Kick-off: small pneumatic two-jaw angular gripper

A firm that hires out robot cells to assembly shops needs a small air gripper for light parts. Fittings and fingers are changed at every hire, and units come back knocked. It sells as a premium tool: life and easy repair matter more than first cost. We expect 500 a year.

Targets:
- Payload 120 g at 6 bar, held at the finger screws with the jaws parallel, at friction 0.1 and safety 2.
- Each jaw opens at least 12 degrees from parallel and closes at least 2 degrees past it. Both move together and centre the part, even if one finger touches first.
- One stroke takes 0.1 s, set at the host's throttles. Hirers leave these open, and that must not wreck the gripper.
- Each jaw stands 50 N pressed down on its tip, and separately a total moment of 0.35 N m about its hinge.
- At most 50 mm wide, 22 mm deep and 75 mm high without air fittings, and at most 150 g.
- Dry indoor use, IP20. Seals can be changed with hand tools.

It must fit what the firm owns:
- Filtered air at 4 to 6.5 bar, from a valve that keeps its position in a power cut; M5 fittings.
- A plate behind it with two M3 screws 32.5 mm apart, or a plate below with two M3 screws on a diagonal, 32.5 mm by 10 mm. Both have 5 mm centring sleeves.
- Fingers for a flat 10 mm wide, each with one M4 screw and a 4 mm round key. The two flats stand 18 mm apart when parallel.
- Two 4 mm magnetic switches for C-slots, signalling "open" and "gripped", sunk below the rear mounting face.

We are a precision milling and turning shop. This volume pays for no dies or moulds, and one fitter builds small lots by hand.

# The design

**What 120 g asks of the air**

At friction 0.1 and safety 2, the two fingers together must press with 0.12 kg × 9.81 × 2 / 0.1 = 23.5 N. I put the finger screw 17.3 mm above the hinge, so each jaw needs about 204 N mm. Strength is set at 6.5 bar, with one jaw taking the whole piston force, because one finger can touch first and one jaw can reach its stop first.

**One piston for both jaws**

Two 9 mm cylinders with 4 mm rods would fit in 50 mm of width and pull 31 N each at 6 bar. But each jaw would then close on its own, and the part would not be centred. One central piston links them.

A 12 mm bore with a 5 mm rod gives 0.6 × 113 = 68 N opening and 0.6 × 93.5 = 56 N closing. A 10 mm bore would close with 35 N, which is 22 N at the fingers before any friction, so it fails.

The cylinder, both hinges and the rod's guides share one body, 42 × 18 × 48 mm. A separate cylinder under a hinge yoke would add a flange and a joint between parts that must line up. The body is 7075-T6, milled in six set-ups with the cylinder last. Its bore is honed, hard anodised and polished. The thinnest wall round the pressurised cylinder is 1.7 mm, at the switch slots beside the cap's seat; 0.65 MPa × 6.5 / 1.7 is only 2.5 MPa.

**A sloping fork for more grip**

A head on the rod carries a roller 5 mm each side of the axis, and each jaw reaches over its roller with a forked lever. The hinges are 12.5 mm from the axis, so the arm across is 7.5 mm. With a level slot, 45 N after about 11 N of seal friction would give 45 × 7.5 / 17.3 = 19.5 N of grip, which is too little.

I slope the slot 33 degrees, pointing at the hinge. The effective arm becomes 7.5 / cos² 33° = 10.7 mm. At 30 degrees it would be 10 mm, and the payload 118 g, which is 2 g short. The slope also drops the rollers 4.9 mm below the hinges, so the head has room under the bridge that joins the cheeks. At full opening 1.0 mm remains.

With the jaws fully closed, each roller bears on its fork 7.5 / cos 36° = 9.27 mm from the hinge. The fork's tips are rounded by 0.2 mm, so the flat runs to 9.4 mm. A rounding of 0.3 mm would end it 0.03 mm past the roller's line of contact.

Each jaw then gets 45 / 2 × 10.7 = 241 N mm. I allow for roller and hinge friction and count on 213 N mm, or 24.6 N at both fingers. The piston travels 2.4 mm up to open and 0.6 mm down to close fully.

Fixed pins would save two pieces but would slide in the forks at every stroke. Hardened 100Cr6 rollers on 3 mm dowels roll instead. The dowels float, and the cheeks shut them in.

**When one finger touches first**

At 6.5 bar one roller may then carry all 74 N. The sloping slot adds 48 N sideways, 11.8 mm above the middle of the rod's bush. The tilting moment is 74 × 5 + 48 × 11.8 = 940 N mm. A 5 mm bush alone would see some 190 N at each end.

So the screw that clamps the head to the rod has a 7.97 mm head that slides in an 8 mm bore in the bridge. The two guides lie about 20 mm apart, and the upper one takes 46 N, or 49 N fully closed. The piston needs no bearing of its own. The price is that the screw stands 1.9 mm above the body when the jaws are open.

**Hinges and stops that take knocks**

The jaws are milled from stainless 420. Hub and fork are induction hardened, then ground. Each turns on a 4.97 mm case-hardened journal held in both cheeks. The pin's head fits a bored seat and its shoulder tightens on the rear cheek, so it cannot pinch the jaw. Ground pads leave 0.1 mm of side play.

Opening ends where each jaw's heel meets a 3 mm dowel. Suppose one heel lands first at 6.5 bar, with 50 N on the tip. The dowel sees (74 × 8.3 + 50 × 5.2) / 4.7 = 186 N. Its bending stress is 186 × 10.5 / 8 / 2.65 = 92 MPa, low for hardened steel. The hinge sees 186 + 74 − 50 = 210 N, or 23 MPa in the journal. Half of it crosses the pin's 2.3 mm undercut at the rear cheek, as 105 / 4.15 = 25 MPa of shear. The tightening governs there: 0.6 N m pulls about 600 / (0.2 × 3) = 1000 N, or 240 MPa, and makes some 360 MPa with twist and shear, against a core yield near 600 MPa. Closing ends with the piston's boss on the end cap.

**Air in, and the open throttle**

Fittings changed at every hire would wear threads cut in aluminium. Each port therefore has a stainless insert with the M5 thread, screwed in on a brass ring and left there. A 0.4 mm orifice in its nose limits the flow. I estimate 300 mm/s at the stops with the throttles open.

The lower air passage enters a 13 mm seat wider than the bore, so the piston's seal never scrapes over its edge. Piston, cap and rod have nitrile O-rings, squeezed 16 to 17%.

A ring magnet on the piston works the switches. The rod is non-magnetic stainless 303, so that it does not lead the field upward past them. The gripper has no cables of its own; the switch leads leave through the slots' lower ends or, with a plate below, through their open backs.

**Cutting it without special tools**

At 500 a year all our own pieces are milled or turned from stock. Dowels, bush, magnet, O-rings and M3 face screws are bought. End cap and gland plate each have two lugs that the face screws pull against the body, so neither needs a flange outside the body.

**Building it and changing seals**

1. Press in the bush, bond the stop dowels, and lay in the rod seal through the bridge.
2. Slide the gland plate in from the side and screw it down.
3. Slide in the drive head with its rollers.
4. Push piston and rod up from below, and tighten the head screw from above while a slot in the piston holds it.
5. Fit the end cap, then the jaws and their pins, then the port inserts.

For a new piston seal, the end cap and head screw come out and the jaws stay. The rod seal also needs the jaws, drive head and gland plate out, but not the bush.

**Check against the brief**

- Payload 120 g: not shown yet. I work out 24.6 × 0.1 / 2 / 9.81 = 0.125 kg, or 125 g at 6 bar. It falls to about 74 g at 4 bar, and further with longer fingers. That is only 4% to spare at 6 bar on estimated friction, so the grip must be measured before release, and the rollers' seat near the fork's tips checked with the jaws fully closed. If the grip falls short, the bore must grow.
- Swing: met, 15 degrees open and 3 past parallel.
- Moving together and centring: met by the linkage; the play at the fingers is to be measured.
- Stroke of 0.1 s: to be tested with the host's throttles.
- Throttles left open: not met with heavy fingers, to be tested with light ones. The stops have no buffers. Heavy fingers still need the throttles, so the inserts' orifices must shrink until the gripper survives tests with the heaviest fingers on hire, and still makes its stroke in 0.1 s.
- 50 N on the tip: met, with the stresses above.
- 0.35 N m: met for strength. It puts at most 45 N on a roller or 75 N on a stop, less than the cases above. On both jaws at once it overcomes the grip.
- Size: met, 43.7 mm wide, 19.2 mm deep and 66.2 mm high at the highest point of the swing.
- Mass: met on an estimate of 128 g; to be weighed.
- Air supply of 4 to 6.5 bar: met for strength at 6.5 bar; movement at 4 bar is to be tested.
- Plates, fingers and fittings: met. The rear holes are 32.5 mm apart and the base threads 32.5 by 10 mm, all with 5 mm sleeve seats. The finger flats are 10 mm wide and 2 × (12.5 − 3.5) = 18 mm apart, with M4 threads and 4 mm key seats; the ports are M5.
- Switches: they sit below the rear face; their switching points are to be tested.
- IP20: met, with slots 10.5 mm wide against the 12.5 mm test ball. The slots are open and the rod has no wiper, so dirt shortens the seal's life.
- Seals with hand tools: met, with hexagon keys, a screwdriver and an M3 screw to draw the cap.
- Life: not shown. The buyer must say how many strokes are wanted, and seals, forks and rollers must then run them before release.
- Production: met without dies or moulds. Cost: not costed.

Two more points stay open. Without air the grip is lost and the part can fall on someone. The buyer must be asked whether every gripper gets a pressure-holding valve at the upper port; the model has none. The valve needs a hand vent for safe seal changes. And each hinge pin has only 2.7 mm of M3 thread in the rear cheek, so its tightening torque must be kept to 0.6 N m, and the thread proved over repeated seal changes.

I have yet to put the smaller orifices into the model that follows, and I will not release it without them.

design.py (build123d, millimetres) builds the pieces and their assembly, and ends with product, the parts list, where each made piece names the folder of its shop programs. Its other words: bodies: what moves as one, the first standing still; joins: how the copies of a body hold; joints: a tree, each at 0 in the pose drawn; stops: copies that meet at the end of a range; loops: pins that close a linkage; order: each copy with the way it comes from, and how far; show: about six seconds of the product at work; along: threaded on before the wire is fixed; part_of: the larger machine; yearly: how many are made in a year; spec: the ratings, loads, sizes and flows of such a product; drives: what moves each axis; tools: tool points with their payload.

FILE: design.py
"""Pneumatic two-jaw angular gripper: one double-acting piston swings both jaws through rollers in forked levers."""

import math

from build123d import *


# Threads: (major diameter, pitch)
M3, M4, M5, M7_FINE = (3, 0.5), (4, 0.7), (5, 0.8), (7, 0.5)
M3_CLEARANCE = 3.4
TAP_RUN_OUT = 2  # pitches that a blind hole is drilled past its thread
RELIEF_D, RELIEF_W = 2.3, 0.9  # undercut behind an M3 stud; the port insert's is as wide
DRILL_POINT = 140
LEAD = 0.3  # lead-in chamfer
BREAK = 0.2  # small edge break
RUNNING_PLAY = 0.03  # comes off the shaft

# Body
BODY_W, BODY_T, BODY_H = 42, 18, 48
TOP_CORNER, FOOT_CORNER, BODY_EDGE = 4, 0.8, 0.5
SLOT_W, SLOT_FLOOR = 10.5, 32.3
SLOT_R = 2.7  # corners that the cutter leaves under the bridge
BRIDGE_L, GUIDE_D = 10.2, 8  # the bridge's H7 bore guides the head screw, in line with the rod seal's gland of the same size
BRIDGE_T = 2.4
PIVOT_X, PIVOT_Z = 12.5, 43
SCREW_X, SCREW_ROWS = 8.75, (5.3, 29.4)  # the lower pair holds the end cap, the upper pair the gland plate
SCREW_CBORE, SCREW_CBORE_DEPTH = 6.2, 3.3
SCREW_HOLE_DEPTH = 12  # past the lugs and the screws' tips
MOUNT_X, MOUNT_Z = 16.25, 17  # two ISO 4762 M3 screws hold the gripper
MOUNT_CBORE, MOUNT_CBORE_DEPTH = 6.5, 6
BASE_Y, BASE_THREAD_L = 5, 6  # two M3 threads on a diagonal of the base
SLEEVE_D, SLEEVE_DEPTH = 5, 2.5  # H7 seats for the host's 5 h6 centring sleeves, two in the back and two in the base
SWITCH_X, SWITCH_Y, SWITCH_L = 8, 6.6, 30  # two C-slots in the back, for an "open" and a "gripped" switch
SWITCH_D, SWITCH_MOUTH = 4.25, 3  # standard C-slot: a 4 mm round magnetic switch clamps itself in it, below the face
PORT_Y, PORT_ROWS = 1.8, (9.5, 23)  # the lower port opens, the upper one closes
PORT_THREAD_L, PASSAGE_D = 7.6, 1.5
PASSAGE_RISE = 2  # the lower passage lies above its port's axis and clears the cap's seal

# Cylinder, from the base up
MOUTH_D, MOUTH_DEPTH = 13.6, 7.8  # wider than the cap's seal
CAP_SEAT_D, CAP_SEAT_TOP = 13, 12.5  # wider than the piston's seal, which so passes the lower passage without touching it
BORE_D, BORE_ROOF = 12, 23.8  # honed before coating, polished to H7 and Ra 0.3 after it
BORE_LEAD_L, SEAL_LEAD_ANGLE = 0.5, 30
BUSH_D, BUSH_L = 9, 5  # seat H7; the bush is sold oversize, r6
GLAND_L, GLAND_LEAD_L, GLAND_LEAD_ANGLE = 2.4, 0.5, 14  # the gland opens upward, so the rod seal is changed with the bush in place
ROD_D, ROD_HOLE = 5, 5.3
BORE_RING, CAP_RING, ROD_RING = (9, 1.5), (10, 1.5), (4.75, 1.8)  # O-rings: (bore, cord)
RING_GROOVE_DEPTH, RING_GROOVE_W = 1.25, 2  # measured from the wall that the ring seals on

# Jaw, measured from its pivot with x outward
JAW_W, JAW_TIP, JAW_EDGE = 10, 23, 0.3
SEAT_IN, SEAT_T, SEAT_L, SEAT_R = -3.5, 5.5, 13, 0.5
TIP_CHAMFER, LEDGE = 0.9, 0.8
HUB_R, HEEL_R, SHOULDER_ANGLE = 4.7, 3, 25
FINGER_HOLE_Z, FINGER_CSK = 17.3, 4.2  # M4, for the user's finger
KEY_D, KEY_DEPTH, KEY_L = 4, 1.1, 5.5  # round key seat in the inner step
GREASE_D, GREASE_CSK = 1.6, 2.4
OPEN_ANGLE, CLOSE_ANGLE = 15, -3
FORK_T, FORK_ANGLE, FORK_FLARE = 4, 33, 15  # the slot points at the pivot
FORK_REACH, FORK_TIP_W, FORK_ROOT = 9.6, 6.6, 7.4
FORK_SLOT, FORK_BLEND, FORK_TIP_R = 5, 2.6, 0.2  # the small tip radius keeps the closed roller on the slot's flat
PAD_D, SIDE_PLAY = 8.2, 0.1  # a ground pad on each side of the hub runs on the cheek
DOWEL_D, DOWEL_LEAD_L, DOWEL_LEAD_ANGLE = 3, 0.5, 15  # ISO 8734 m6
DOWEL_HOLE = DOWEL_D + RUNNING_PLAY  # reamed to a slip fit, which leaves no hoop stress in the thin eyes or the aluminium
STOP_PIN_L, DRIVE_PIN_L = 16, 10
STOP_PIN_SUNK, STOP_HOLE_DEPTH = 0.8, 17.2  # from the back, so that both cheeks hold the pin alike

# Pivot pin
PIVOT_HEAD_D, PIVOT_HEAD_R, PIVOT_PROUD = 7, 0.5, 1.2
PIVOT_KEY, PIVOT_KEY_DEPTH = 3, 1.7
PIVOT_D, PIVOT_SEAT_PLAY = 5, 0.01  # the journal; the ground head fits an H7 seat right through the front cheek
PIVOT_STUD_L = 3.6  # M3 in the rear cheek; it ends below the mounting face
GRIND_RELIEF_W, GRIND_RELIEF_DEPTH = 0.8, 0.15  # at a ground shoulder
SOCKET_PILOT, SOCKET_CHIP_ROOM = 0.1, 0.3  # a broach's pilot hole: over the flats, past the floor

# Drive head, rollers and head screw
ROLLER_X = 5
ROLLER_D, ROLLER_BORE = FORK_SLOT - RUNNING_PLAY, DOWEL_D + 0.04
HEAD_PLAY, HEAD_GAP, HEAD_WEB = 0.2, 4.4, 4.4  # the cheeks keep the head from turning and shut its pins in
HEAD_R, HEAD_TOP, HEAD_SLOPE = 2.8, 4, 25  # measured from the pins
CREST_T, HEAD_EDGE = 7, 0.5  # the narrow top and the lead-in clear the corners under the bridge
ROD_SOCKET_L = 1.5  # the rod's end centres the head
TOP_SCREW_D, TOP_SCREW_SUNK = GUIDE_D - RUNNING_PLAY, 0.5
TOP_KEY, TOP_KEY_DEPTH = 4, 2.3
TOP_THREAD_L = 5  # in the rod
HEAD_BORE, TOP_SHANK_L, TOP_TAPER_L = 3.2, 3.6, 0.5  # H7, and the screw's fitted shank in it

# End cap and gland plate; each has two lugs, tapped for a pair of face screws
LUG_D, LUG_PLAY, LUG_BLEND = 5, 0.1, 2.1
SPIGOT_PLAY = 0.2  # more than the lugs have, so that the screws clamp the lugs and not the spigot
CAP_SUNK, CAP_LANDS, CAP_PULLER_L = 0.3, (0.6, 0.8), 3  # lands: below and above the seal
CAP_WELL_D = 7  # the piston's boss stops on its floor, level with the lugs' seat
PLATE_T, PLATE_LUG_ROOM = 1.6, 0.3

# Piston and rod
PISTON_PLAY, PISTON_LAND = 0.3, 1.2  # bush and bridge carry all side load, and only the seal touches the bore
BOSS_D, BOSS_L = 6, 4
DRIVER_SLOT_W, DRIVER_SLOT_DEPTH = 1.5, 1
MAGNET_D, MAGNET_BORE, MAGNET_T, MAGNET_PLAY = 10, 7, 3, 0.2  # works the switches in the C-slots
COLLAR_D, COLLAR_T = 8.8, 1
ROD_CHROME = 0.01  # a side; the rod is ground under size by it
ROD_PILOT_D, ROD_PILOT_L, ROD_STUD_L = 4, 1.5, 7
ROD_THREAD_L, ROD_LEAD_L = 6, 0.7
PISTON_SEAT_L, PISTON_THREAD_L = 2.3, 7.8

# Port insert and its sealing ring
PORT_COLLAR_D, PORT_COLLAR_T, PORT_COLLAR_EDGE = 7.8, 0.9, 0.3
PORT_RING_D, PORT_RING_BORE, PORT_RING_T = 8.3, 7.05, 0.8
PORT_CSK, INSERT_CSK = 7.2, 5.4  # mouths of the body's thread and of the insert's
INSERT_L, INSERT_KEY = 8.5, 3  # to the end of the thread, and to the floor of the key's socket
NOSE_D, NOSE_L = 6, 1.2  # shuts the socket, and stays clear of the port's floor
ORIFICE_D = 0.4  # fixed throttle in the nose, which limits the jaws' speed at their stops
INSERT_NECK_L, INSERT_RELIEF_D = 0.6, 6.3  # a plain neck centres the ring; the thread runs out in an undercut behind it
FITTING_THREAD_L = 4.5  # M5 x 0.8 air fitting with a stud of 4

# Bought face screw, ISO 4762 M3 x 8
FACE_SCREW_D, FACE_SCREW_H, FACE_SCREW_L, FACE_SCREW_KEY = 5.5, 3, 8, 2.5


def sin(degrees):
    return math.sin(math.radians(degrees))


def cos(degrees):
    return math.cos(math.radians(degrees))


def tan(degrees):
    return math.tan(math.radians(degrees))


# Places that follow from the sizes
STEP_Z = JAW_TIP - SEAT_L
SEAT_OUT = SEAT_IN + SEAT_T
SHOULDER_X = SEAT_OUT + LEDGE
SHOULDER_REACH = SHOULDER_X * cos(SHOULDER_ANGLE) + STEP_Z * sin(SHOULDER_ANGLE)
HEEL_Z = HEEL_R - HUB_R
HEEL_X = (SHOULDER_REACH - HEEL_R - HEEL_Z * sin(SHOULDER_ANGLE)) / cos(SHOULDER_ANGLE)
KEY_X = -HUB_R + KEY_DEPTH - KEY_D / 2
ARM = PIVOT_X - ROLLER_X
ROLLER_Z = PIVOT_Z - ARM * tan(FORK_ANGLE)
STROKE_UP, STROKE_DOWN = (ARM * (tan(FORK_ANGLE) - tan(FORK_ANGLE - angle)) for angle in (OPEN_ANGLE, CLOSE_ANGLE))
OPEN_HEEL = Vector(HEEL_X, HEEL_Z).rotate(Axis.Z, -OPEN_ANGLE)
STOP_Z = PIVOT_Z + OPEN_HEEL.Y - math.sqrt((HEEL_R + DOWEL_D / 2) ** 2 - (PIVOT_X + OPEN_HEEL.X - MOUNT_X) ** 2)
PAD_H = (SLOT_W - SIDE_PLAY - JAW_W) / 2
CHEEK_T = (BODY_T - SLOT_W) / 2
PIVOT_HEAD_H = CHEEK_T + PIVOT_PROUD
BUSH_TOP = BORE_ROOF + BUSH_L
PLATE_SPIGOT_L = SLOT_FLOOR - BUSH_TOP - GLAND_L
PLATE_SCREW_Z = SCREW_ROWS[1] - SLOT_FLOOR
PLATE_LUG_L = LUG_D / 2 - PLATE_SCREW_Z
CAP_SCREW_Z = SCREW_ROWS[0] - MOUTH_DEPTH
CAP_FOOT = CAP_SUNK - MOUTH_DEPTH
CAP_TOP = sum(CAP_LANDS) + RING_GROOVE_W
CAP_GROOVE_D, PISTON_GROOVE_D = (wall - 2 * RING_GROOVE_DEPTH for wall in (CAP_SEAT_D, BORE_D))
PISTON_Z = MOUTH_DEPTH - STROKE_DOWN
PISTON_CROWN = BOSS_L + 2 * PISTON_LAND + RING_GROOVE_W
PISTON_H = PISTON_CROWN + MAGNET_T + MAGNET_PLAY
ROD_Z = PISTON_Z + PISTON_H
ROD_L = ROLLER_Z - HEAD_R + ROD_SOCKET_L - ROD_Z
HEAD_T, HEAD_H = SLOT_W - HEAD_PLAY, HEAD_R + HEAD_TOP
HEAD_GRIP = HEAD_H - ROD_SOCKET_L
TOP_SCREW_Z = ROLLER_Z + HEAD_TOP
TOP_SCREW_H = BODY_H - TOP_SCREW_SUNK - TOP_SCREW_Z
ROD_GROUND_D = ROD_D - RUNNING_PLAY - 2 * ROD_CHROME
PORT_X = BODY_W / 2 + PORT_RING_T

SIDES = (1, -1)
PIVOTS = [(side * PIVOT_X, PIVOT_Z) for side in SIDES]
SCREWS = [(side * SCREW_X, z) for z in SCREW_ROWS for side in SIDES]
LUGS = [(side * SCREW_X, 0) for side in SIDES]
MOUNTS = [(side * MOUNT_X, MOUNT_Z) for side in SIDES]
STOPS = [(side * MOUNT_X, STOP_Z) for side in SIDES]
SWITCHES = [(side * SWITCH_X, SWITCH_Y) for side in SIDES]
PORTS = [(PORT_Y, z) for z in PORT_ROWS]
PASSAGES = [(PORT_Y, PORT_ROWS[0] + PASSAGE_RISE), PORTS[1]]
BASE_THREADS = [(side * MOUNT_X, -side * BASE_Y) for side in SIDES]

FRONT = Plane.XZ.offset(BODY_T / 2)
BACK = Plane((0, BODY_T / 2, 0), x_dir=(-1, 0, 0), z_dir=(0, 1, 0))
RIGHT = Plane.YZ.offset(BODY_W / 2)
UPSIDE_DOWN = Rotation(180, 0, 0)
BOTTOM_UP = (Align.CENTER, Align.CENTER, Align.MIN)
TOP_DOWN = (Align.CENTER, Align.CENTER, Align.MAX)


def tap_drill(thread):
    return thread[0] - thread[1]


def drilled_depth(thread, length):
    return length + TAP_RUN_OUT * thread[1]


def drill_point(diameter, depth):
    """The cone at the bottom of a drilled hole, at the current locations."""
    with Locations((0, 0, -depth)):
        Cone(0, diameter / 2, diameter / 2 / tan(DRILL_POINT / 2), align=TOP_DOWN, mode=Mode.SUBTRACT)


def tapped_hole(thread, length):
    """A blind thread at the current locations."""
    Hole(thread[0] / 2, length)
    Hole(tap_drill(thread) / 2, drilled_depth(thread, length))
    drill_point(tap_drill(thread), drilled_depth(thread, length))


def chamfered_hole(diameter, depth, edge=LEAD):
    """A hole with a lead-in at the current locations."""
    CounterSinkHole(diameter / 2, diameter / 2 + edge, depth, counter_sink_angle=90)


def socket_pilot(key, depth):
    """The hole that a hexagon socket is broached in, at the current locations."""
    chamfered_hole(key + SOCKET_PILOT, depth + SOCKET_CHIP_ROOM, BREAK)
    drill_point(key + SOCKET_PILOT, depth + SOCKET_CHIP_ROOM)


def hexagon(across_flats, z):
    with BuildSketch(Plane.XY.offset(z)) as socket:
        RegularPolygon(across_flats / 2, 6, major_radius=False)
    return socket.sketch


def half_section(*points):
    """The half section of a turned piece, through (radius, z) points."""
    with BuildSketch(Plane.XZ) as section:
        with BuildLine():
            Polyline(*points, close=True)
        make_face()
    return section.sketch


def rims(part, radius):
    """The round edges of that radius, lowest first."""
    return part.edges().filter_by(GeomType.CIRCLE).filter_by(lambda edge: math.isclose(edge.radius, radius)).sort_by(Axis.Z)


def body_outline():
    with BuildSketch() as outline:
        Rectangle(BODY_W, BODY_H, align=(Align.CENTER, Align.MIN))
        chamfer(outline.vertices().group_by(Axis.Y)[-1], TOP_CORNER)
        chamfer(outline.vertices().group_by(Axis.Y)[0], FOOT_CORNER)
    return outline.sketch


def lug_outline(diameter, play=0):
    """A round with a lug to each side, in line with the face screws; with play, the pocket for it."""
    with BuildSketch() as outline:
        SlotCenterToCenter(2 * SCREW_X, LUG_D + play)
        Circle(diameter / 2)
        fillet(outline.vertices().filter_by(lambda corner: abs(corner.X) < diameter / 2 and abs(corner.Y) > LEAD), LUG_BLEND)
    return outline.sketch


def make_body():
    with BuildPart() as body:
        extrude(Plane.XZ * body_outline(), BODY_T / 2, both=True)
        faces = body.faces().sort_by(Axis.Y)
        chamfer(faces[0].edges() + faces[-1].edges(), BODY_EDGE)

        # Jaw slots, open to the top and to the sides, with a lead-in round their side mouths
        with BuildSketch(Plane.XY.offset(SLOT_FLOOR)):
            with GridLocations(BRIDGE_L + BODY_W, 0, 2, 1):
                RectangleRounded(BODY_W, SLOT_W, SLOT_R)
        extrude(amount=BODY_H, mode=Mode.SUBTRACT)
        for side in SIDES:
            with BuildSketch(Plane.YZ.offset(side * BRIDGE_L / 2)):
                with Locations((0, SLOT_FLOOR)):
                    RectangleRounded(SLOT_W, BODY_H, SLOT_R, align=(Align.CENTER, Align.MIN))
            extrude(amount=side * BODY_W / 2, mode=Mode.SUBTRACT)
        slot_edges = body.edges().filter_by_position(Axis.Y, -SLOT_W / 2 - LEAD, SLOT_W / 2 + LEAD).filter_by_position(Axis.Z, SLOT_FLOOR - LEAD, BODY_H)
        chamfer(slot_edges.filter_by(lambda edge: abs(edge.center().X) > BODY_W / 2 - TOP_CORNER), LEAD)

        # Room for the drive head under the bridge
        with BuildSketch(Plane.YZ):
            with Locations((0, SLOT_FLOOR)):
                RectangleRounded(SLOT_W, BODY_H - BRIDGE_T - SLOT_FLOOR, SLOT_R, align=(Align.CENTER, Align.MIN))
        extrude(amount=BRIDGE_L / 2, both=True, mode=Mode.SUBTRACT)

        # Pockets for the end cap and for the gland plate's lugs
        extrude(lug_outline(MOUTH_D, LUG_PLAY), MOUTH_DEPTH, mode=Mode.SUBTRACT)
        chamfer(body.faces().sort_by(Axis.Z)[0].inner_wires()[0].edges(), LEAD)
        with Locations((0, 0, SLOT_FLOOR)), Locations(LUGS):
            chamfered_hole(LUG_D + LUG_PLAY, PLATE_LUG_L + PLATE_LUG_ROOM)

        # Cap seat, bore, bush seat, rod seal gland and the guide in the bridge, all on one axis
        cap_lead_l, bore_lead = (MOUTH_D - CAP_SEAT_D) / 2 / tan(SEAL_LEAD_ANGLE), BORE_LEAD_L * tan(SEAL_LEAD_ANGLE)
        funnel, funnel_l = GUIDE_D / 2 + LEAD, LEAD / tan(GLAND_LEAD_ANGLE)
        revolve(half_section(
            (0, MOUTH_DEPTH), (MOUTH_D / 2, MOUTH_DEPTH), (CAP_SEAT_D / 2, MOUTH_DEPTH + cap_lead_l), (CAP_SEAT_D / 2, CAP_SEAT_TOP),
            (BORE_D / 2 + bore_lead, CAP_SEAT_TOP), (BORE_D / 2, CAP_SEAT_TOP + BORE_LEAD_L), (BORE_D / 2, BORE_ROOF),
            (BUSH_D / 2 + LEAD, BORE_ROOF), (BUSH_D / 2, BORE_ROOF + LEAD), (BUSH_D / 2, BUSH_TOP), (GUIDE_D / 2, BUSH_TOP),
            (GUIDE_D / 2, SLOT_FLOOR - GLAND_LEAD_L), (funnel, SLOT_FLOOR - GLAND_LEAD_L + funnel_l),
            (0, SLOT_FLOOR - GLAND_LEAD_L + funnel_l)), mode=Mode.SUBTRACT)
        with Locations((0, 0, BODY_H)):
            chamfered_hole(GUIDE_D, BRIDGE_T + SLOT_R, BREAK)

        # Pivot seats, face screws and mounting holes
        with Locations(FRONT):
            with Locations(PIVOTS):
                chamfered_hole(PIVOT_HEAD_D, BODY_T / 2)
            with Locations(SCREWS):
                chamfered_hole(SCREW_CBORE, SCREW_CBORE_DEPTH)
                Hole(M3_CLEARANCE / 2, SCREW_HOLE_DEPTH)
                drill_point(M3_CLEARANCE, SCREW_HOLE_DEPTH)
            with Locations(MOUNTS):
                chamfered_hole(MOUNT_CBORE, MOUNT_CBORE_DEPTH)
                Hole(M3_CLEARANCE / 2)

        # Pivot threads, stop pin holes and centring seats in the back
        with Locations(BACK):
            with Locations(PIVOTS):
                Hole(M3[0] / 2, BODY_T / 2)
            with Locations(STOPS):
                chamfered_hole(DOWEL_HOLE, STOP_HOLE_DEPTH)
            with Locations(MOUNTS):
                chamfered_hole(SLEEVE_D, SLEEVE_DEPTH)

        # C-slots for the switches, open to the base
        with Locations(SWITCHES), Locations(UPSIDE_DOWN):
            Hole(SWITCH_D / 2, SWITCH_L)
            drill_point(SWITCH_D, SWITCH_L)
        with BuildSketch(BACK):
            with GridLocations(2 * SWITCH_X, 0, 2, 1):
                SlotOverall(2 * SWITCH_L, SWITCH_MOUTH, rotation=90)
        extrude(amount=SWITCH_Y - BODY_T / 2, mode=Mode.SUBTRACT)

        # Flat-bottomed port threads, and passages to the bore
        with Locations(RIGHT):
            with Locations(PORTS):
                CounterSinkHole(M7_FINE[0] / 2, PORT_CSK / 2, PORT_THREAD_L, counter_sink_angle=90)
                Hole(tap_drill(M7_FINE) / 2, drilled_depth(M7_FINE, PORT_THREAD_L))
            with Locations(PASSAGES):
                Hole(PASSAGE_D / 2, BODY_W / 2 - ROD_D)

        # Base threads in their centring seats
        with Locations(BASE_THREADS), Locations(UPSIDE_DOWN):
            chamfered_hole(SLEEVE_D, SLEEVE_DEPTH)
            tapped_hole(M3, SLEEVE_DEPTH + BASE_THREAD_L)
    return body.part


def jaw_outline():
    """Finger seat, shoulder, heel and hub: what has the jaw's full width."""
    heel_corner = (SHOULDER_X + (STEP_Z + HUB_R) * tan(SHOULDER_ANGLE), -HUB_R)
    with BuildSketch() as outline:
        with BuildLine():
            Polyline((-HUB_R, -HUB_R), heel_corner, (SHOULDER_X, STEP_Z), (SEAT_OUT, STEP_Z), (SEAT_OUT, JAW_TIP),
                     (SEAT_IN, JAW_TIP), (SEAT_IN, STEP_Z), (-HUB_R, STEP_Z), close=True)
        make_face()
        fillet(outline.vertices().sort_by_distance(heel_corner)[0], HEEL_R)
        fillet(outline.vertices().sort_by_distance((-HUB_R, -HUB_R))[0], HUB_R)
        fillet([outline.vertices().sort_by_distance((x, STEP_Z))[0] for x in (SEAT_IN, SEAT_OUT)], SEAT_R)
        chamfer(outline.vertices().sort_by_distance((SEAT_OUT, JAW_TIP))[0], TIP_CHAMFER)
        chamfer(outline.vertices().sort_by_distance((SEAT_IN, JAW_TIP))[0], JAW_EDGE)
    return outline.sketch


def fork_point(along, across):
    """A point of the jaw's outline: along the fork's slot from the pivot, and above the slot's middle."""
    return Vector(-along, across).rotate(Axis.Z, FORK_ANGLE)


def lever_outline(slot=FORK_SLOT):
    """The jaw's middle layer: its outline with the forked lever that reaches under the bridge."""
    upper, lower = (fork_point(FORK_REACH, side * FORK_TIP_W / 2) for side in SIDES)
    upper_root = Vector(-HUB_R, upper.Y + (-HUB_R - upper.X) * tan(FORK_ANGLE + FORK_FLARE))
    lower_root = Vector(lower.X + (-HUB_R - lower.Y) / tan(FORK_ANGLE - FORK_FLARE), -HUB_R)
    with BuildSketch() as outline:
        with BuildLine():
            Polyline(upper, lower, lower_root, upper_root, close=True)
        make_face()
        add(jaw_outline())
        fillet([outline.vertices().sort_by_distance(root)[0] for root in (upper_root, lower_root)], FORK_BLEND)
        SlotCenterPoint(fork_point(FORK_REACH, 0), fork_point(FORK_ROOT, 0), slot, mode=Mode.SUBTRACT)
        tips = [fork_point(FORK_REACH, side * width / 2) for side in SIDES for width in (FORK_TIP_W, slot)]
        fillet([outline.vertices().sort_by_distance(tip)[0] for tip in tips], FORK_TIP_R)
    return outline.sketch


def make_jaw():
    with BuildPart() as jaw:
        extrude(Plane.XZ * jaw_outline(), JAW_W / 2, both=True)
        faces = jaw.faces().sort_by(Axis.Y)
        chamfer(faces[0].edges() + faces[-1].edges(), JAW_EDGE)

        # Forked lever, with a lead-in on both sides of its tips
        extrude(Plane.XZ * lever_outline(), FORK_T / 2, both=True)
        with BuildSketch(Plane.XY.rotated((0, -FORK_ANGLE, 0))):
            with Locations((-FORK_REACH, 0)), GridLocations(0, FORK_T, 1, 2):
                RegularPolygon(LEAD, 4)
        extrude(amount=FORK_TIP_W, both=True, mode=Mode.SUBTRACT)

        # Thrust pads, whose sloping rims lead into the slot, and pivot bore
        for face in (Plane.XZ, Plane.ZX):
            with Locations(face.offset(JAW_W / 2)):
                Cone(PAD_D / 2 + PAD_H, PAD_D / 2, PAD_H, align=BOTTOM_UP)
            with Locations(face.offset(JAW_W / 2 + PAD_H)):
                chamfered_hole(PIVOT_D, JAW_W / 2 + PAD_H)

        # Finger thread, key seat and grease hole
        with Locations(Location((SEAT_OUT, 0, FINGER_HOLE_Z), (0, 90, 0)), Location((SEAT_IN, 0, FINGER_HOLE_Z), (0, -90, 0))):
            CounterSinkHole(M4[0] / 2, FINGER_CSK / 2, SEAT_T, counter_sink_angle=90)
        with Locations((KEY_X, 0, STEP_Z)):
            Hole(KEY_D / 2, KEY_L)
        with Locations(Rotation(0, 90 - SHOULDER_ANGLE, 0)), Locations((0, 0, SHOULDER_REACH)):
            CounterSinkHole(GREASE_D / 2, GREASE_CSK / 2, SHOULDER_REACH, counter_sink_angle=90)
    return jaw.part


def make_pivot_pin():
    """A shoulder screw: tight on the rear cheek, fitted in the front one, so it cannot draw them together. z = 0 is the underside of its head."""
    head, journal, neck = (PIVOT_HEAD_D - PIVOT_SEAT_PLAY) / 2, (PIVOT_D - RUNNING_PLAY) / 2, PIVOT_D / 2 - GRIND_RELIEF_DEPTH
    tip = -SLOT_W - PIVOT_STUD_L
    with BuildPart() as pin:
        revolve(half_section(
            (0, PIVOT_HEAD_H), (head, PIVOT_HEAD_H), (head, 0), (neck, 0), (neck, -GRIND_RELIEF_W), (journal, -GRIND_RELIEF_W),
            (journal, -SLOT_W), (RELIEF_D / 2, -SLOT_W), (RELIEF_D / 2, -SLOT_W - RELIEF_W), (M3[0] / 2, -SLOT_W - RELIEF_W),
            (M3[0] / 2, tip), (0, tip)))
        fillet(rims(pin, head)[-1], PIVOT_HEAD_R)
        chamfer([rims(pin, head)[0], rims(pin, journal)[0], rims(pin, M3[0] / 2)[0]], LEAD)
        with Locations((0, 0, PIVOT_HEAD_H)):
            socket_pilot(PIVOT_KEY, PIVOT_KEY_DEPTH)
        extrude(hexagon(PIVOT_KEY, PIVOT_HEAD_H), -PIVOT_KEY_DEPTH, mode=Mode.SUBTRACT)
    return pin.part


def make_head_screw():
    """Fitted screw that clamps the drive head on the rod; its head slides in the bridge as the upper guide. z = 0 is the underside of its head."""
    shank, tip = (HEAD_BORE - RUNNING_PLAY) / 2, -HEAD_GRIP - TOP_THREAD_L
    with BuildPart() as screw:
        revolve(half_section(
            (0, TOP_SCREW_H), (TOP_SCREW_D / 2, TOP_SCREW_H), (TOP_SCREW_D / 2, 0), (shank, 0), (shank, -TOP_SHANK_L),
            (M3[0] / 2, -TOP_SHANK_L - TOP_TAPER_L), (M3[0] / 2, tip), (0, tip)))
        chamfer([rims(screw, TOP_SCREW_D / 2)[0], rims(screw, M3[0] / 2)[0]], LEAD)
        chamfer(rims(screw, TOP_SCREW_D / 2)[-1], BREAK)
        with Locations((0, 0, TOP_SCREW_H)):
            socket_pilot(TOP_KEY, TOP_KEY_DEPTH)
        extrude(hexagon(TOP_KEY, TOP_SCREW_H), -TOP_KEY_DEPTH, mode=Mode.SUBTRACT)
    return screw.part


def head_outline():
    with BuildSketch() as outline:
        with BuildLine():
            end = CenterArc((ROLLER_X, 0), HEAD_R, -90, 180 - HEAD_SLOPE)
            crest = PolarLine(end @ 1, HEAD_TOP - (end @ 1).Y, 180 - HEAD_SLOPE, length_mode=LengthMode.VERTICAL)
            Line((0, -HEAD_R), end @ 0)
            Line(crest @ 1, (0, HEAD_TOP))
            mirror(about=Plane.YZ)
        make_face()
    return outline.sketch


def head_side_outline():
    """What has the head's full thickness: all below the crest."""
    with BuildSketch() as outline:
        SlotCenterToCenter(2 * ROLLER_X, 2 * HEAD_R)
    return outline.sketch


def make_drive_head():
    """A fork at each end for a roller and the jaw's lever, and a socket below for the rod."""
    with BuildPart() as head:
        extrude(Plane.XZ * head_side_outline(), HEAD_T / 2, both=True)
        faces = head.faces().sort_by(Axis.Y)
        chamfer(faces[0].edges() + faces[-1].edges(), HEAD_EDGE)
        extrude(Plane.XZ * head_outline(), CREST_T / 2, both=True)
        with GridLocations(HEAD_WEB + 2 * ROLLER_X, 0, 2, 1):
            Box(2 * ROLLER_X, HEAD_GAP, 2 * HEAD_H, mode=Mode.SUBTRACT)
        with Locations(Plane.XZ.offset(HEAD_T / 2)), GridLocations(2 * ROLLER_X, 0, 2, 1):
            chamfered_hole(DOWEL_HOLE, HEAD_T)
        with Locations((0, 0, HEAD_TOP)):
            chamfered_hole(HEAD_BORE, HEAD_H, BREAK)
        with Locations((0, 0, -HEAD_R)), Locations(UPSIDE_DOWN):
            chamfered_hole(ROD_D, ROD_SOCKET_L)
    return head.part


def make_roller():
    """Runs on a drive pin, in the jaw's fork."""
    with BuildPart() as roller:
        Cylinder(ROLLER_D / 2, FORK_T)
        Hole(ROLLER_BORE / 2)
        chamfer(roller.edges().filter_by(GeomType.CIRCLE), BREAK)
    return roller.part


def make_piston_rod():
    """Non-magnetic, so that it does not lead the magnet's field up past the switches. z = 0 is the underside of the collar, which seats on the piston."""
    rod, neck, pilot = ROD_GROUND_D / 2, ROD_D / 2 - GRIND_RELIEF_DEPTH, (ROD_PILOT_D - RUNNING_PLAY) / 2
    with BuildPart() as piston_rod:
        revolve(half_section(
            (0, ROD_L), (rod - LEAD, ROD_L), (rod, ROD_L - ROD_LEAD_L), (rod, COLLAR_T + GRIND_RELIEF_W), (neck, COLLAR_T + GRIND_RELIEF_W),
            (neck, COLLAR_T), (COLLAR_D / 2, COLLAR_T), (COLLAR_D / 2, 0), (pilot, 0), (pilot, -ROD_PILOT_L),
            (RELIEF_D / 2, -ROD_PILOT_L), (RELIEF_D / 2, -ROD_PILOT_L - RELIEF_W), (M3[0] / 2, -ROD_PILOT_L - RELIEF_W),
            (M3[0] / 2, -ROD_STUD_L), (0, -ROD_STUD_L)))
        chamfer([*rims(piston_rod, COLLAR_D / 2), rims(piston_rod, pilot)[0]], BREAK)
        chamfer(rims(piston_rod, M3[0] / 2)[0], LEAD)
        with Locations((0, 0, ROD_L)):
            tapped_hole(M3, ROD_THREAD_L)
    return piston_rod.part


def make_piston():
    """z = 0 is the stop boss, whose slot holds the piston while the head screw is tightened."""
    skirt, hub = (BORE_D - PISTON_PLAY) / 2, (MAGNET_BORE - MAGNET_PLAY) / 2
    groove = BOSS_L + PISTON_LAND
    with BuildPart() as piston:
        revolve(half_section(
            (0, 0), (BOSS_D / 2, 0), (BOSS_D / 2, BOSS_L), (skirt, BOSS_L), (skirt, groove), (PISTON_GROOVE_D / 2, groove),
            (PISTON_GROOVE_D / 2, groove + RING_GROOVE_W), (skirt, groove + RING_GROOVE_W), (skirt, PISTON_CROWN),
            (hub, PISTON_CROWN), (hub, PISTON_H), (0, PISTON_H)))
        chamfer([rims(piston, skirt)[0], rims(piston, skirt)[-1], rims(piston, hub)[-1], rims(piston, BOSS_D / 2)[0]], LEAD)
        with Locations((0, 0, PISTON_H)):
            chamfered_hole(ROD_PILOT_D, PISTON_SEAT_L)
            tapped_hole(M3, PISTON_THREAD_L)
        Box(BORE_D, DRIVER_SLOT_W, DRIVER_SLOT_DEPTH, align=BOTTOM_UP, mode=Mode.SUBTRACT)
    return piston.part


def lug_threads(z):
    """M3 through both lugs, for a pair of face screws."""
    with Locations(Plane.XZ), GridLocations(2 * SCREW_X, 0, 2, 1), Locations((0, z)):
        Hole(M3[0] / 2)


def make_end_cap():
    """Shuts the bore, and is held by the lower face screws. z = 0 is where its lugs seat; the M3 thread below takes a puller."""
    spigot, groove = (CAP_SEAT_D - SPIGOT_PLAY) / 2, CAP_LANDS[0]
    with BuildPart() as cap:
        extrude(lug_outline(2 * spigot), CAP_FOOT, dir=(0, 0, 1))
        revolve(half_section(
            (CAP_WELL_D / 2, 0), (spigot, 0), (spigot, groove), (CAP_GROOVE_D / 2, groove), (CAP_GROOVE_D / 2, groove + RING_GROOVE_W),
            (spigot, groove + RING_GROOVE_W), (spigot, CAP_TOP), (CAP_WELL_D / 2, CAP_TOP)))
        chamfer([rims(cap, spigot)[-1], rims(cap, CAP_WELL_D / 2)[-1]], LEAD)
        lug_threads(CAP_SCREW_Z)
        with Locations((0, 0, CAP_FOOT)), Locations(UPSIDE_DOWN):
            tapped_hole(M3, CAP_PULLER_L)
    return cap.part


def make_gland_plate():
    """Keeps the rod seal in its gland, and is held by the upper face screws. z = 0 lies on the floor of the jaw slot."""
    spigot = (GUIDE_D - SPIGOT_PLAY) / 2
    with BuildPart() as plate:
        extrude(lug_outline(2 * spigot), PLATE_T, dir=(0, 0, 1))
        Cylinder(spigot, PLATE_SPIGOT_L, align=TOP_DOWN)
        with Locations(LUGS):
            Cylinder(LUG_D / 2, PLATE_LUG_L, align=TOP_DOWN)
        chamfer(plate.edges().group_by(Axis.Z)[0], LEAD)
        with Locations((0, 0, -PLATE_SPIGOT_L)), Locations(UPSIDE_DOWN):
            chamfered_hole(ROD_HOLE, PLATE_SPIGOT_L + PLATE_T, BREAK)
        lug_threads(PLATE_SCREW_Z)
    return plate.part


def make_port_insert():
    """Steel bush with an M5 x 0.8 air port and a fixed throttle; z = 0 bears on the sealing ring."""
    collar, stud, relief, tip = PORT_COLLAR_D / 2, M7_FINE[0] / 2, INSERT_RELIEF_D / 2, PORT_COLLAR_T - INSERT_L
    with BuildPart() as insert:
        revolve(half_section(
            (0, PORT_COLLAR_T), (collar, PORT_COLLAR_T), (collar, 0), (stud, 0), (stud, -INSERT_NECK_L), (relief, -INSERT_NECK_L),
            (relief, -INSERT_NECK_L - RELIEF_W), (stud, -INSERT_NECK_L - RELIEF_W), (stud, tip),
            (NOSE_D / 2, tip), (NOSE_D / 2, tip - NOSE_L), (0, tip - NOSE_L)))
        chamfer([rims(insert, collar)[-1], rims(insert, stud)[0], rims(insert, NOSE_D / 2)[0]], PORT_COLLAR_EDGE)
        with Locations((0, 0, PORT_COLLAR_T)):
            tapped_hole(M5, FITTING_THREAD_L)
            CounterSinkHole(M5[0] / 2, INSERT_CSK / 2, FITTING_THREAD_L, counter_sink_angle=90)
            Hole((INSERT_KEY + SOCKET_PILOT) / 2, INSERT_L + SOCKET_CHIP_ROOM)
        extrude(hexagon(INSERT_KEY, PORT_COLLAR_T), -INSERT_L, mode=Mode.SUBTRACT)  # for the key
        Hole(ORIFICE_D / 2)
    return insert.part


def make_sealing_ring():
    """Brass seat under the insert's collar."""
    with BuildPart() as ring:
        Cylinder(PORT_RING_D / 2, PORT_RING_T, align=BOTTOM_UP)
        chamfer(rims(ring, PORT_RING_D / 2)[-1], BREAK)
        Hole(PORT_RING_BORE / 2)
    return ring.part


def make_face_screw():
    with BuildPart() as screw:
        Cylinder(FACE_SCREW_D / 2, FACE_SCREW_H, align=BOTTOM_UP)
        Cylinder(M3[0] / 2, FACE_SCREW_L, align=TOP_DOWN)
        chamfer([rims(screw, FACE_SCREW_D / 2)[-1], rims(screw, M3[0] / 2)[0]], LEAD)
        extrude(hexagon(FACE_SCREW_KEY, FACE_SCREW_H), -FACE_SCREW_H / 2, mode=Mode.SUBTRACT)
    return screw.part


def bought_ring(outside, bore, length, edge):
    with BuildPart() as ring:
        Cylinder(outside / 2, length, align=BOTTOM_UP)
        Hole(bore / 2)
        chamfer(ring.edges().filter_by(GeomType.CIRCLE), edge)
    return ring.part


def make_guide_bush():
    return bought_ring(BUSH_D, ROD_D, BUSH_L, LEAD)


def make_magnet():
    return bought_ring(MAGNET_D, MAGNET_BORE, MAGNET_T, BREAK)


def bought_dowel(length):
    """z = 0 is the rounded end; the tapered end goes in first."""
    radius = DOWEL_D / 2
    with BuildPart() as dowel:
        revolve(half_section(
            (0, 0), (radius, 0), (radius, length - DOWEL_LEAD_L), (radius - DOWEL_LEAD_L * tan(DOWEL_LEAD_ANGLE), length), (0, length)))
        fillet(rims(dowel, radius)[0], BREAK)
    return dowel.part


def make_stop_pin():
    return bought_dowel(STOP_PIN_L)


def make_drive_pin():
    return bought_dowel(DRIVE_PIN_L)


def bought_o_ring(bore, cord):
    with BuildPart() as ring:
        Torus((bore + cord) / 2, cord / 2)
    return ring.part


def make_bore_seal():
    return bought_o_ring(*BORE_RING)


def make_cap_seal():
    return bought_o_ring(*CAP_RING)


def make_rod_seal():
    return bought_o_ring(*ROD_RING)

if __name__ == "__main__":
    jaw, pivot_pin, stop_pin, roller, drive_pin = make_jaw(), make_pivot_pin(), make_stop_pin(), make_roller(), make_drive_pin()
    face_screw, port_insert, sealing_ring = make_face_screw(), make_port_insert(), make_sealing_ring()
    to_front, to_back, to_right = (90, 0, 0), (-90, 0, 0), (0, 90, 0)
    assembly = Compound(children=[
        make_body(),  # Body-1
        Location((PIVOT_X, 0, PIVOT_Z)) * jaw,  # Jaw-1
        Location((-PIVOT_X, 0, PIVOT_Z), (0, 0, 180)) * jaw,  # Jaw-2
        *[Location((x, -SLOT_W / 2, z), to_front) * pivot_pin for x, z in PIVOTS],  # Pivot pin
        *[Location((x, BODY_T / 2 - STOP_PIN_SUNK, z), to_front) * stop_pin for x, z in STOPS],  # Stop pin
        Location((0, 0, TOP_SCREW_Z)) * make_head_screw(),  # Head screw-1
        Location((0, 0, ROLLER_Z)) * make_drive_head(),  # Drive head-1
        *[Location((side * ROLLER_X, -DRIVE_PIN_L / 2, ROLLER_Z), to_back) * drive_pin for side in SIDES],  # Drive pin
        *[Location((side * ROLLER_X, 0, ROLLER_Z), to_front) * roller for side in SIDES],  # Roller
        Location((0, 0, ROD_Z)) * make_piston_rod(),  # Piston rod-1
        Location((0, 0, PISTON_Z)) * make_piston(),  # Piston-1
        Location((0, 0, PISTON_Z + PISTON_CROWN)) * make_magnet(),  # Magnet-1
        Location((0, 0, PISTON_Z + BOSS_L + PISTON_LAND + RING_GROOVE_W / 2)) * make_bore_seal(),  # Bore seal-1
        Location((0, 0, BORE_ROOF)) * make_guide_bush(),  # Guide bush-1
        Location((0, 0, BUSH_TOP + GLAND_L / 2)) * make_rod_seal(),  # Rod seal-1
        Location((0, 0, SLOT_FLOOR)) * make_gland_plate(),  # Gland plate-1
        Location((0, 0, MOUTH_DEPTH)) * make_end_cap(),  # End cap-1
        Location((0, 0, MOUTH_DEPTH + CAP_LANDS[0] + RING_GROOVE_W / 2)) * make_cap_seal(),  # Cap seal-1
        *[Location((PORT_X, y, z), to_right) * port_insert for y, z in PORTS],  # Port insert
        *[Location((BODY_W / 2, y, z), to_right) * sealing_ring for y, z in PORTS],  # Sealing ring
        *[Location((x, SCREW_CBORE_DEPTH - BODY_T / 2, z), to_front) * face_screw for x, z in SCREWS],  # Face screw
    ])


def thread(size, male, start, end):
    return {"male": male, "d": size[0], "pitch": size[1], "from": list(start), "to": list(end)}


def copies(name, count):
    return [f"{name}-{number + 1}" for number in range(count)]


UP, DOWN, AHEAD, BEHIND = [0, 0, 1], [0, 0, -1], [0, -1, 0], [0, 1, 0]
JAWS = [("right jaw", 1, 1), ("left jaw", -1, 2)]  # body, side, number of its copies
OVER_STOP_PIN = STOP_Z + DOWEL_D / 2 + LEAD  # height at which the gland plate and the drive head pass through the side mouth

# Supply: filtered air at 6 bar (4 to 6.5) from the host's 5/2 impulse valve, which keeps its place in a stop or a power cut.
# The lower port feeds the full piston and opens; the upper port feeds the rod side and closes. There are no cables.
# The orifices in the port inserts limit the speed; the host's exhaust throttles set a longer stroke time, as heavy fingers need.
# This is the plain double-acting version: where the grip must outlast a loss of air, a pressure-holding valve is screwed
# into the upper port. Valves, switches and centring sleeves are the host's.
SUPPLY_BAR, STROKE_SECONDS = 6, 0.1
OPEN_FORCE = SUPPLY_BAR / 10 * math.pi / 4 * BORE_D**2
CLOSE_FORCE = SUPPLY_BAR / 10 * math.pi / 4 * (BORE_D**2 - ROD_D**2)
JAW_TORQUE = 213  # N mm at each upright jaw, after friction; nearly four fifths of it when wide open

product = {
    "name": "Pneumatic two-jaw angular gripper",
    "yearly": 500,
    "part_of": "handling robot",
    "pieces": {
        "Body": {"folder": "body", "material": "aluminium 7075-T6", "finish": "#34373e anodised aluminium", "threads": [
            *[thread(M7_FINE, False, (BODY_W / 2, y, z), (BODY_W / 2 - PORT_THREAD_L, y, z)) for y, z in PORTS],
            *[thread(M3, False, (x, SLOT_W / 2, z), (x, BODY_T / 2, z)) for x, z in PIVOTS],
            *[thread(M3, False, (x, y, SLEEVE_DEPTH), (x, y, SLEEVE_DEPTH + BASE_THREAD_L)) for x, y in BASE_THREADS]]},
        "Jaw": {"folder": "jaw", "material": "stainless steel 420", "finish": "satin stainless steel", "threads": [
            thread(M4, False, (SEAT_OUT, 0, FINGER_HOLE_Z), (SEAT_IN, 0, FINGER_HOLE_Z))]},
        "Pivot pin": {"folder": "pivot_pin", "material": "case-hardening steel 16MnCr5", "finish": "nickel", "threads": [
            thread(M3, True, (0, 0, -SLOT_W - RELIEF_W), (0, 0, -SLOT_W - PIVOT_STUD_L))]},
        "Head screw": {"folder": "head_screw", "material": "alloy steel 42CrMo4", "finish": "nickel", "threads": [
            thread(M3, True, (0, 0, 2 * M3[1] - HEAD_GRIP), (0, 0, -HEAD_GRIP - TOP_THREAD_L))]},
        "Drive head": {"folder": "drive_head", "material": "alloy steel 42CrMo4", "finish": "blackened steel"},
        "Roller": {"folder": "roller", "material": "bearing steel 100Cr6", "finish": "ground steel"},
        "Piston rod": {"folder": "piston_rod", "material": "stainless steel 303", "finish": "chrome", "threads": [
            thread(M3, False, (0, 0, ROD_L), (0, 0, ROD_L - ROD_THREAD_L)),
            thread(M3, True, (0, 0, -ROD_PILOT_L - RELIEF_W), (0, 0, -ROD_STUD_L))]},
        "Piston": {"folder": "piston", "material": "aluminium 7075-T6", "finish": "grey anodised aluminium", "threads": [
            thread(M3, False, (0, 0, PISTON_H - PISTON_SEAT_L), (0, 0, PISTON_H - PISTON_THREAD_L))]},
        "End cap": {"folder": "end_cap", "material": "aluminium 6061-T6", "finish": "anodised aluminium", "threads": [
            thread(M3, False, (0, 0, CAP_FOOT), (0, 0, CAP_FOOT + CAP_PULLER_L)),
            *[thread(M3, False, (x, -LUG_D / 2, CAP_SCREW_Z), (x, LUG_D / 2, CAP_SCREW_Z)) for x, _ in LUGS]]},
        "Gland plate": {"folder": "gland_plate", "material": "aluminium 6061-T6", "finish": "#34373e anodised aluminium", "threads": [
            thread(M3, False, (x, -LUG_D / 2, PLATE_SCREW_Z), (x, LUG_D / 2, PLATE_SCREW_Z)) for x, _ in LUGS]},
        "Port insert": {"folder": "port_insert", "material": "stainless steel 303", "finish": "stainless steel", "threads": [
            thread(M7_FINE, True, (0, 0, -INSERT_NECK_L - RELIEF_W), (0, 0, PORT_COLLAR_T - INSERT_L)),
            thread(M5, False, (0, 0, PORT_COLLAR_T), (0, 0, PORT_COLLAR_T - FITTING_THREAD_L))]},
        "Sealing ring": {"folder": "sealing_ring", "material": "brass C360", "finish": "brass"},
        "Face screw": {"bought": "ISO4762 M3x8", "finish": "stainless steel"},
        "Stop pin": {"bought": "hardened dowel pin 3 m6 x 16, steel, ISO 8734", "material": "hardened steel, 60 HRC", "finish": "ground steel", "grams": 0.89},
        "Drive pin": {"bought": "hardened dowel pin 3 m6 x 10, steel, ISO 8734", "material": "hardened steel, 60 HRC", "finish": "ground steel", "grams": 0.55},
        "Guide bush": {"bought": "sintered bronze bush 5 x 9 x 5", "material": "sintered bronze SINT-A50, oil-soaked", "finish": "bronze", "grams": 1.45},
        "Magnet": {"bought": "ring magnet 10 x 7 x 3, magnetised along, neodymium", "material": "neodymium magnet", "finish": "nickel", "grams": 0.9},
        "Bore seal": {"bought": "ORING 9x1.5", "material": "rubber NBR", "finish": "black rubber"},
        "Cap seal": {"bought": "ORING 10x1.5", "material": "rubber NBR", "finish": "black rubber"},
        "Rod seal": {"bought": "ORING 4.75x1.8", "material": "rubber NBR", "finish": "black rubber"},
    },
    "bodies": {
        "housing": ["Body-1"],
        # Each roller also turns freely on its pin
        "piston": ["Piston-1", "Bore seal-1", "Magnet-1", "Piston rod-1", "Drive head-1", "Head screw-1", *copies("Drive pin", 2), *copies("Roller", 2)],
        "right jaw": ["Jaw-1"],
        "left jaw": ["Jaw-2"],
    },
    # Bore, rod and O-rings get a film of seal grease; guide, pivots, pads and rollers a grease for sliding metal.
    # The rod is held in a collet while the piston is tightened to 0.6 N m, with high-strength threadlocker.
    # The medium grade holds the face screws and the head screw at 0.8 N m, and the pivot pins at 0.6.
    # High-strength retaining compound holds the stop pins and seals their holes. The greased drive pins float, shut in by the cheeks.
    # The port inserts go in at 1.5 N m with high-strength thread sealant, and stay when a fitting is undone.
    "joins": [
        ["Guide bush-1", "Body-1", "press"],
        ["Magnet-1", "Piston-1", "glue"],
        *[[pin, "Body-1", "glue"] for pin in copies("Stop pin", 2)],
    ],
    "joints": [
        {"name": "stroke", "type": "slide", "on": "housing", "moves": "piston", "at": [0, 0, BORE_ROOF], "axis": UP, "range": [STROKE_DOWN, STROKE_UP]},
        *[{"name": name, "type": "hinge", "on": "housing", "moves": name, "at": [side * PIVOT_X, 0, PIVOT_Z], "axis": [0, side, 0],
           "range": [CLOSE_ANGLE, OPEN_ANGLE]} for name, side, _ in JAWS],
    ],
    "loops": [{"between": [name, "piston"], "type": "slot", "at": [side * ROLLER_X, 0, ROLLER_Z], "axis": BEHIND,
               "along": [side * cos(FORK_ANGLE), 0, sin(FORK_ANGLE)]} for name, side, _ in JAWS],
    "stops": [
        {"joint": "stroke", "at": STROKE_DOWN, "between": ["Piston-1", "End cap-1"]},
        *[{"joint": "stroke", "at": STROKE_UP, "between": [f"Jaw-{number}", f"Stop pin-{number}"]} for _, _, number in JAWS],
    ],
    # Rated is the closing force and peak the opening force, both before some 11 N of seal friction
    "drives": [{"joint": "stroke", "by": ["Body-1", "Piston-1"], "rated": round(CLOSE_FORCE), "peak": round(OPEN_FORCE),
                "speed": round((STROKE_UP - STROKE_DOWN) / STROKE_SECONDS), "brake": False}],
    "tools": [{"on": "Jaw-1", "at": [PIVOT_X + SEAT_IN, 0, PIVOT_Z + FINGER_HOLE_Z], "payload_kg": 0.12}],
    "order": [
        {"put": ["Body-1"]},
        {"put": ["Guide bush-1"], "from": DOWN, "travel": 32},
        {"put": copies("Stop pin", 2), "from": BEHIND, "travel": 20},
        {"put": ["Rod seal-1"], "from": UP, "travel": 22},
        {"put": ["Gland plate-1"], "path": [[0, 0, OVER_STOP_PIN - SLOT_FLOOR + PLATE_LUG_L], [BODY_W, 0, 0]]},
        {"put": ["Face screw-3", "Face screw-4"], "from": AHEAD, "travel": 15},
        {"group": "head", "steps": [
            {"put": ["Drive head-1"]},
            {"put": copies("Roller", 2), "from": UP, "travel": 8},
            {"put": copies("Drive pin", 2), "from": AHEAD, "travel": 12}]},
        # The head waits between the cheeks until the rod's end enters its socket and lifts it
        {"put": ["@head"], "path": [[0, 0, OVER_STOP_PIN - ROLLER_Z + HEAD_R], [BODY_W, 0, 0]]},
        {"group": "piston", "steps": [
            {"put": ["Piston-1"]},
            {"put": ["Bore seal-1"], "from": DOWN, "travel": 8},
            {"put": ["Magnet-1"], "from": UP, "travel": 6},
            {"put": ["Piston rod-1"], "from": UP, "travel": 10}]},
        {"put": ["@piston"], "from": DOWN, "travel": 40},
        {"put": ["Head screw-1"], "from": UP, "travel": 20},
        {"group": "cap", "steps": [
            {"put": ["End cap-1"]},
            {"put": ["Cap seal-1"], "from": UP, "travel": 6}]},
        {"put": ["@cap"], "from": DOWN, "travel": 14},
        {"put": ["Face screw-1", "Face screw-2"], "from": AHEAD, "travel": 15},
        *[step for _, side, number in JAWS for step in (
            {"put": [f"Jaw-{number}"], "from": [side * cos(FORK_ANGLE), 0, sin(FORK_ANGLE)], "travel": 25},
            {"put": [f"Pivot pin-{number}"], "from": AHEAD, "travel": 22})],
        *[step for number in (1, 2) for step in (
            {"group": f"port {number}", "steps": [
                {"put": [f"Port insert-{number}"]},
                {"put": [f"Sealing ring-{number}"], "from": [-1, 0, 0], "travel": 10}]},
            {"put": [f"@port {number}"], "from": [1, 0, 0], "travel": 10})],
    ],
    "show": [
        {"move": {"stroke": STROKE_UP}, "seconds": 1.2},
        {"move": {"stroke": STROKE_DOWN}, "seconds": 1.2},
        {"move": {"stroke": STROKE_UP}, "seconds": 0.8},
        {"move": {"stroke": STROKE_DOWN}, "seconds": 0.8},
        {"move": {"stroke": STROKE_UP}, "seconds": 0.8},
        {"move": {"stroke": 0}, "seconds": 1.2},
    ],
    "spec": {
        "size": [BODY_W + PORT_RING_T + PORT_COLLAR_T, BODY_T + PIVOT_PROUD, PIVOT_Z + JAW_TIP],
        "grams": 128,
        "ip": 20,  # the jaw slots are open, and too narrow for a finger
        "mates": [["Port insert-1", "M5"], ["Port insert-2", "M5"], ["Jaw-1", "M4"], ["Jaw-2", "M4"], ["Body-1", f"holes {2 * MOUNT_X}"]],
        "work": [{"drive": "stroke", "by": "fluid", "out": name, "travel": OPEN_ANGLE - CLOSE_ANGLE, "newtons": JAW_TORQUE,
                  "rated": round(CLOSE_FORCE)} for name, _, _ in JAWS],
        "loads": [
            {"in": "Body-1", "bar": 6.5},
            *[{"on": f"Jaw-{number}", "newtons": 50, "way": DOWN, "at": [side * (PIVOT_X + SEAT_IN + SEAT_T / 2), 0, PIVOT_Z + JAW_TIP]}
              for _, side, number in JAWS],
            *[{"joint": name, "newton_metres": 0.35} for name, _, _ in JAWS]],
        "flows": [{"of": "air", "bar": SUPPLY_BAR, "in": [PORT_X, y, z], "out": [BORE_D / 2, *passage], "bore": ORIFICE_D}
                  for (y, z), passage in zip(PORTS, PASSAGES)],
    },
}
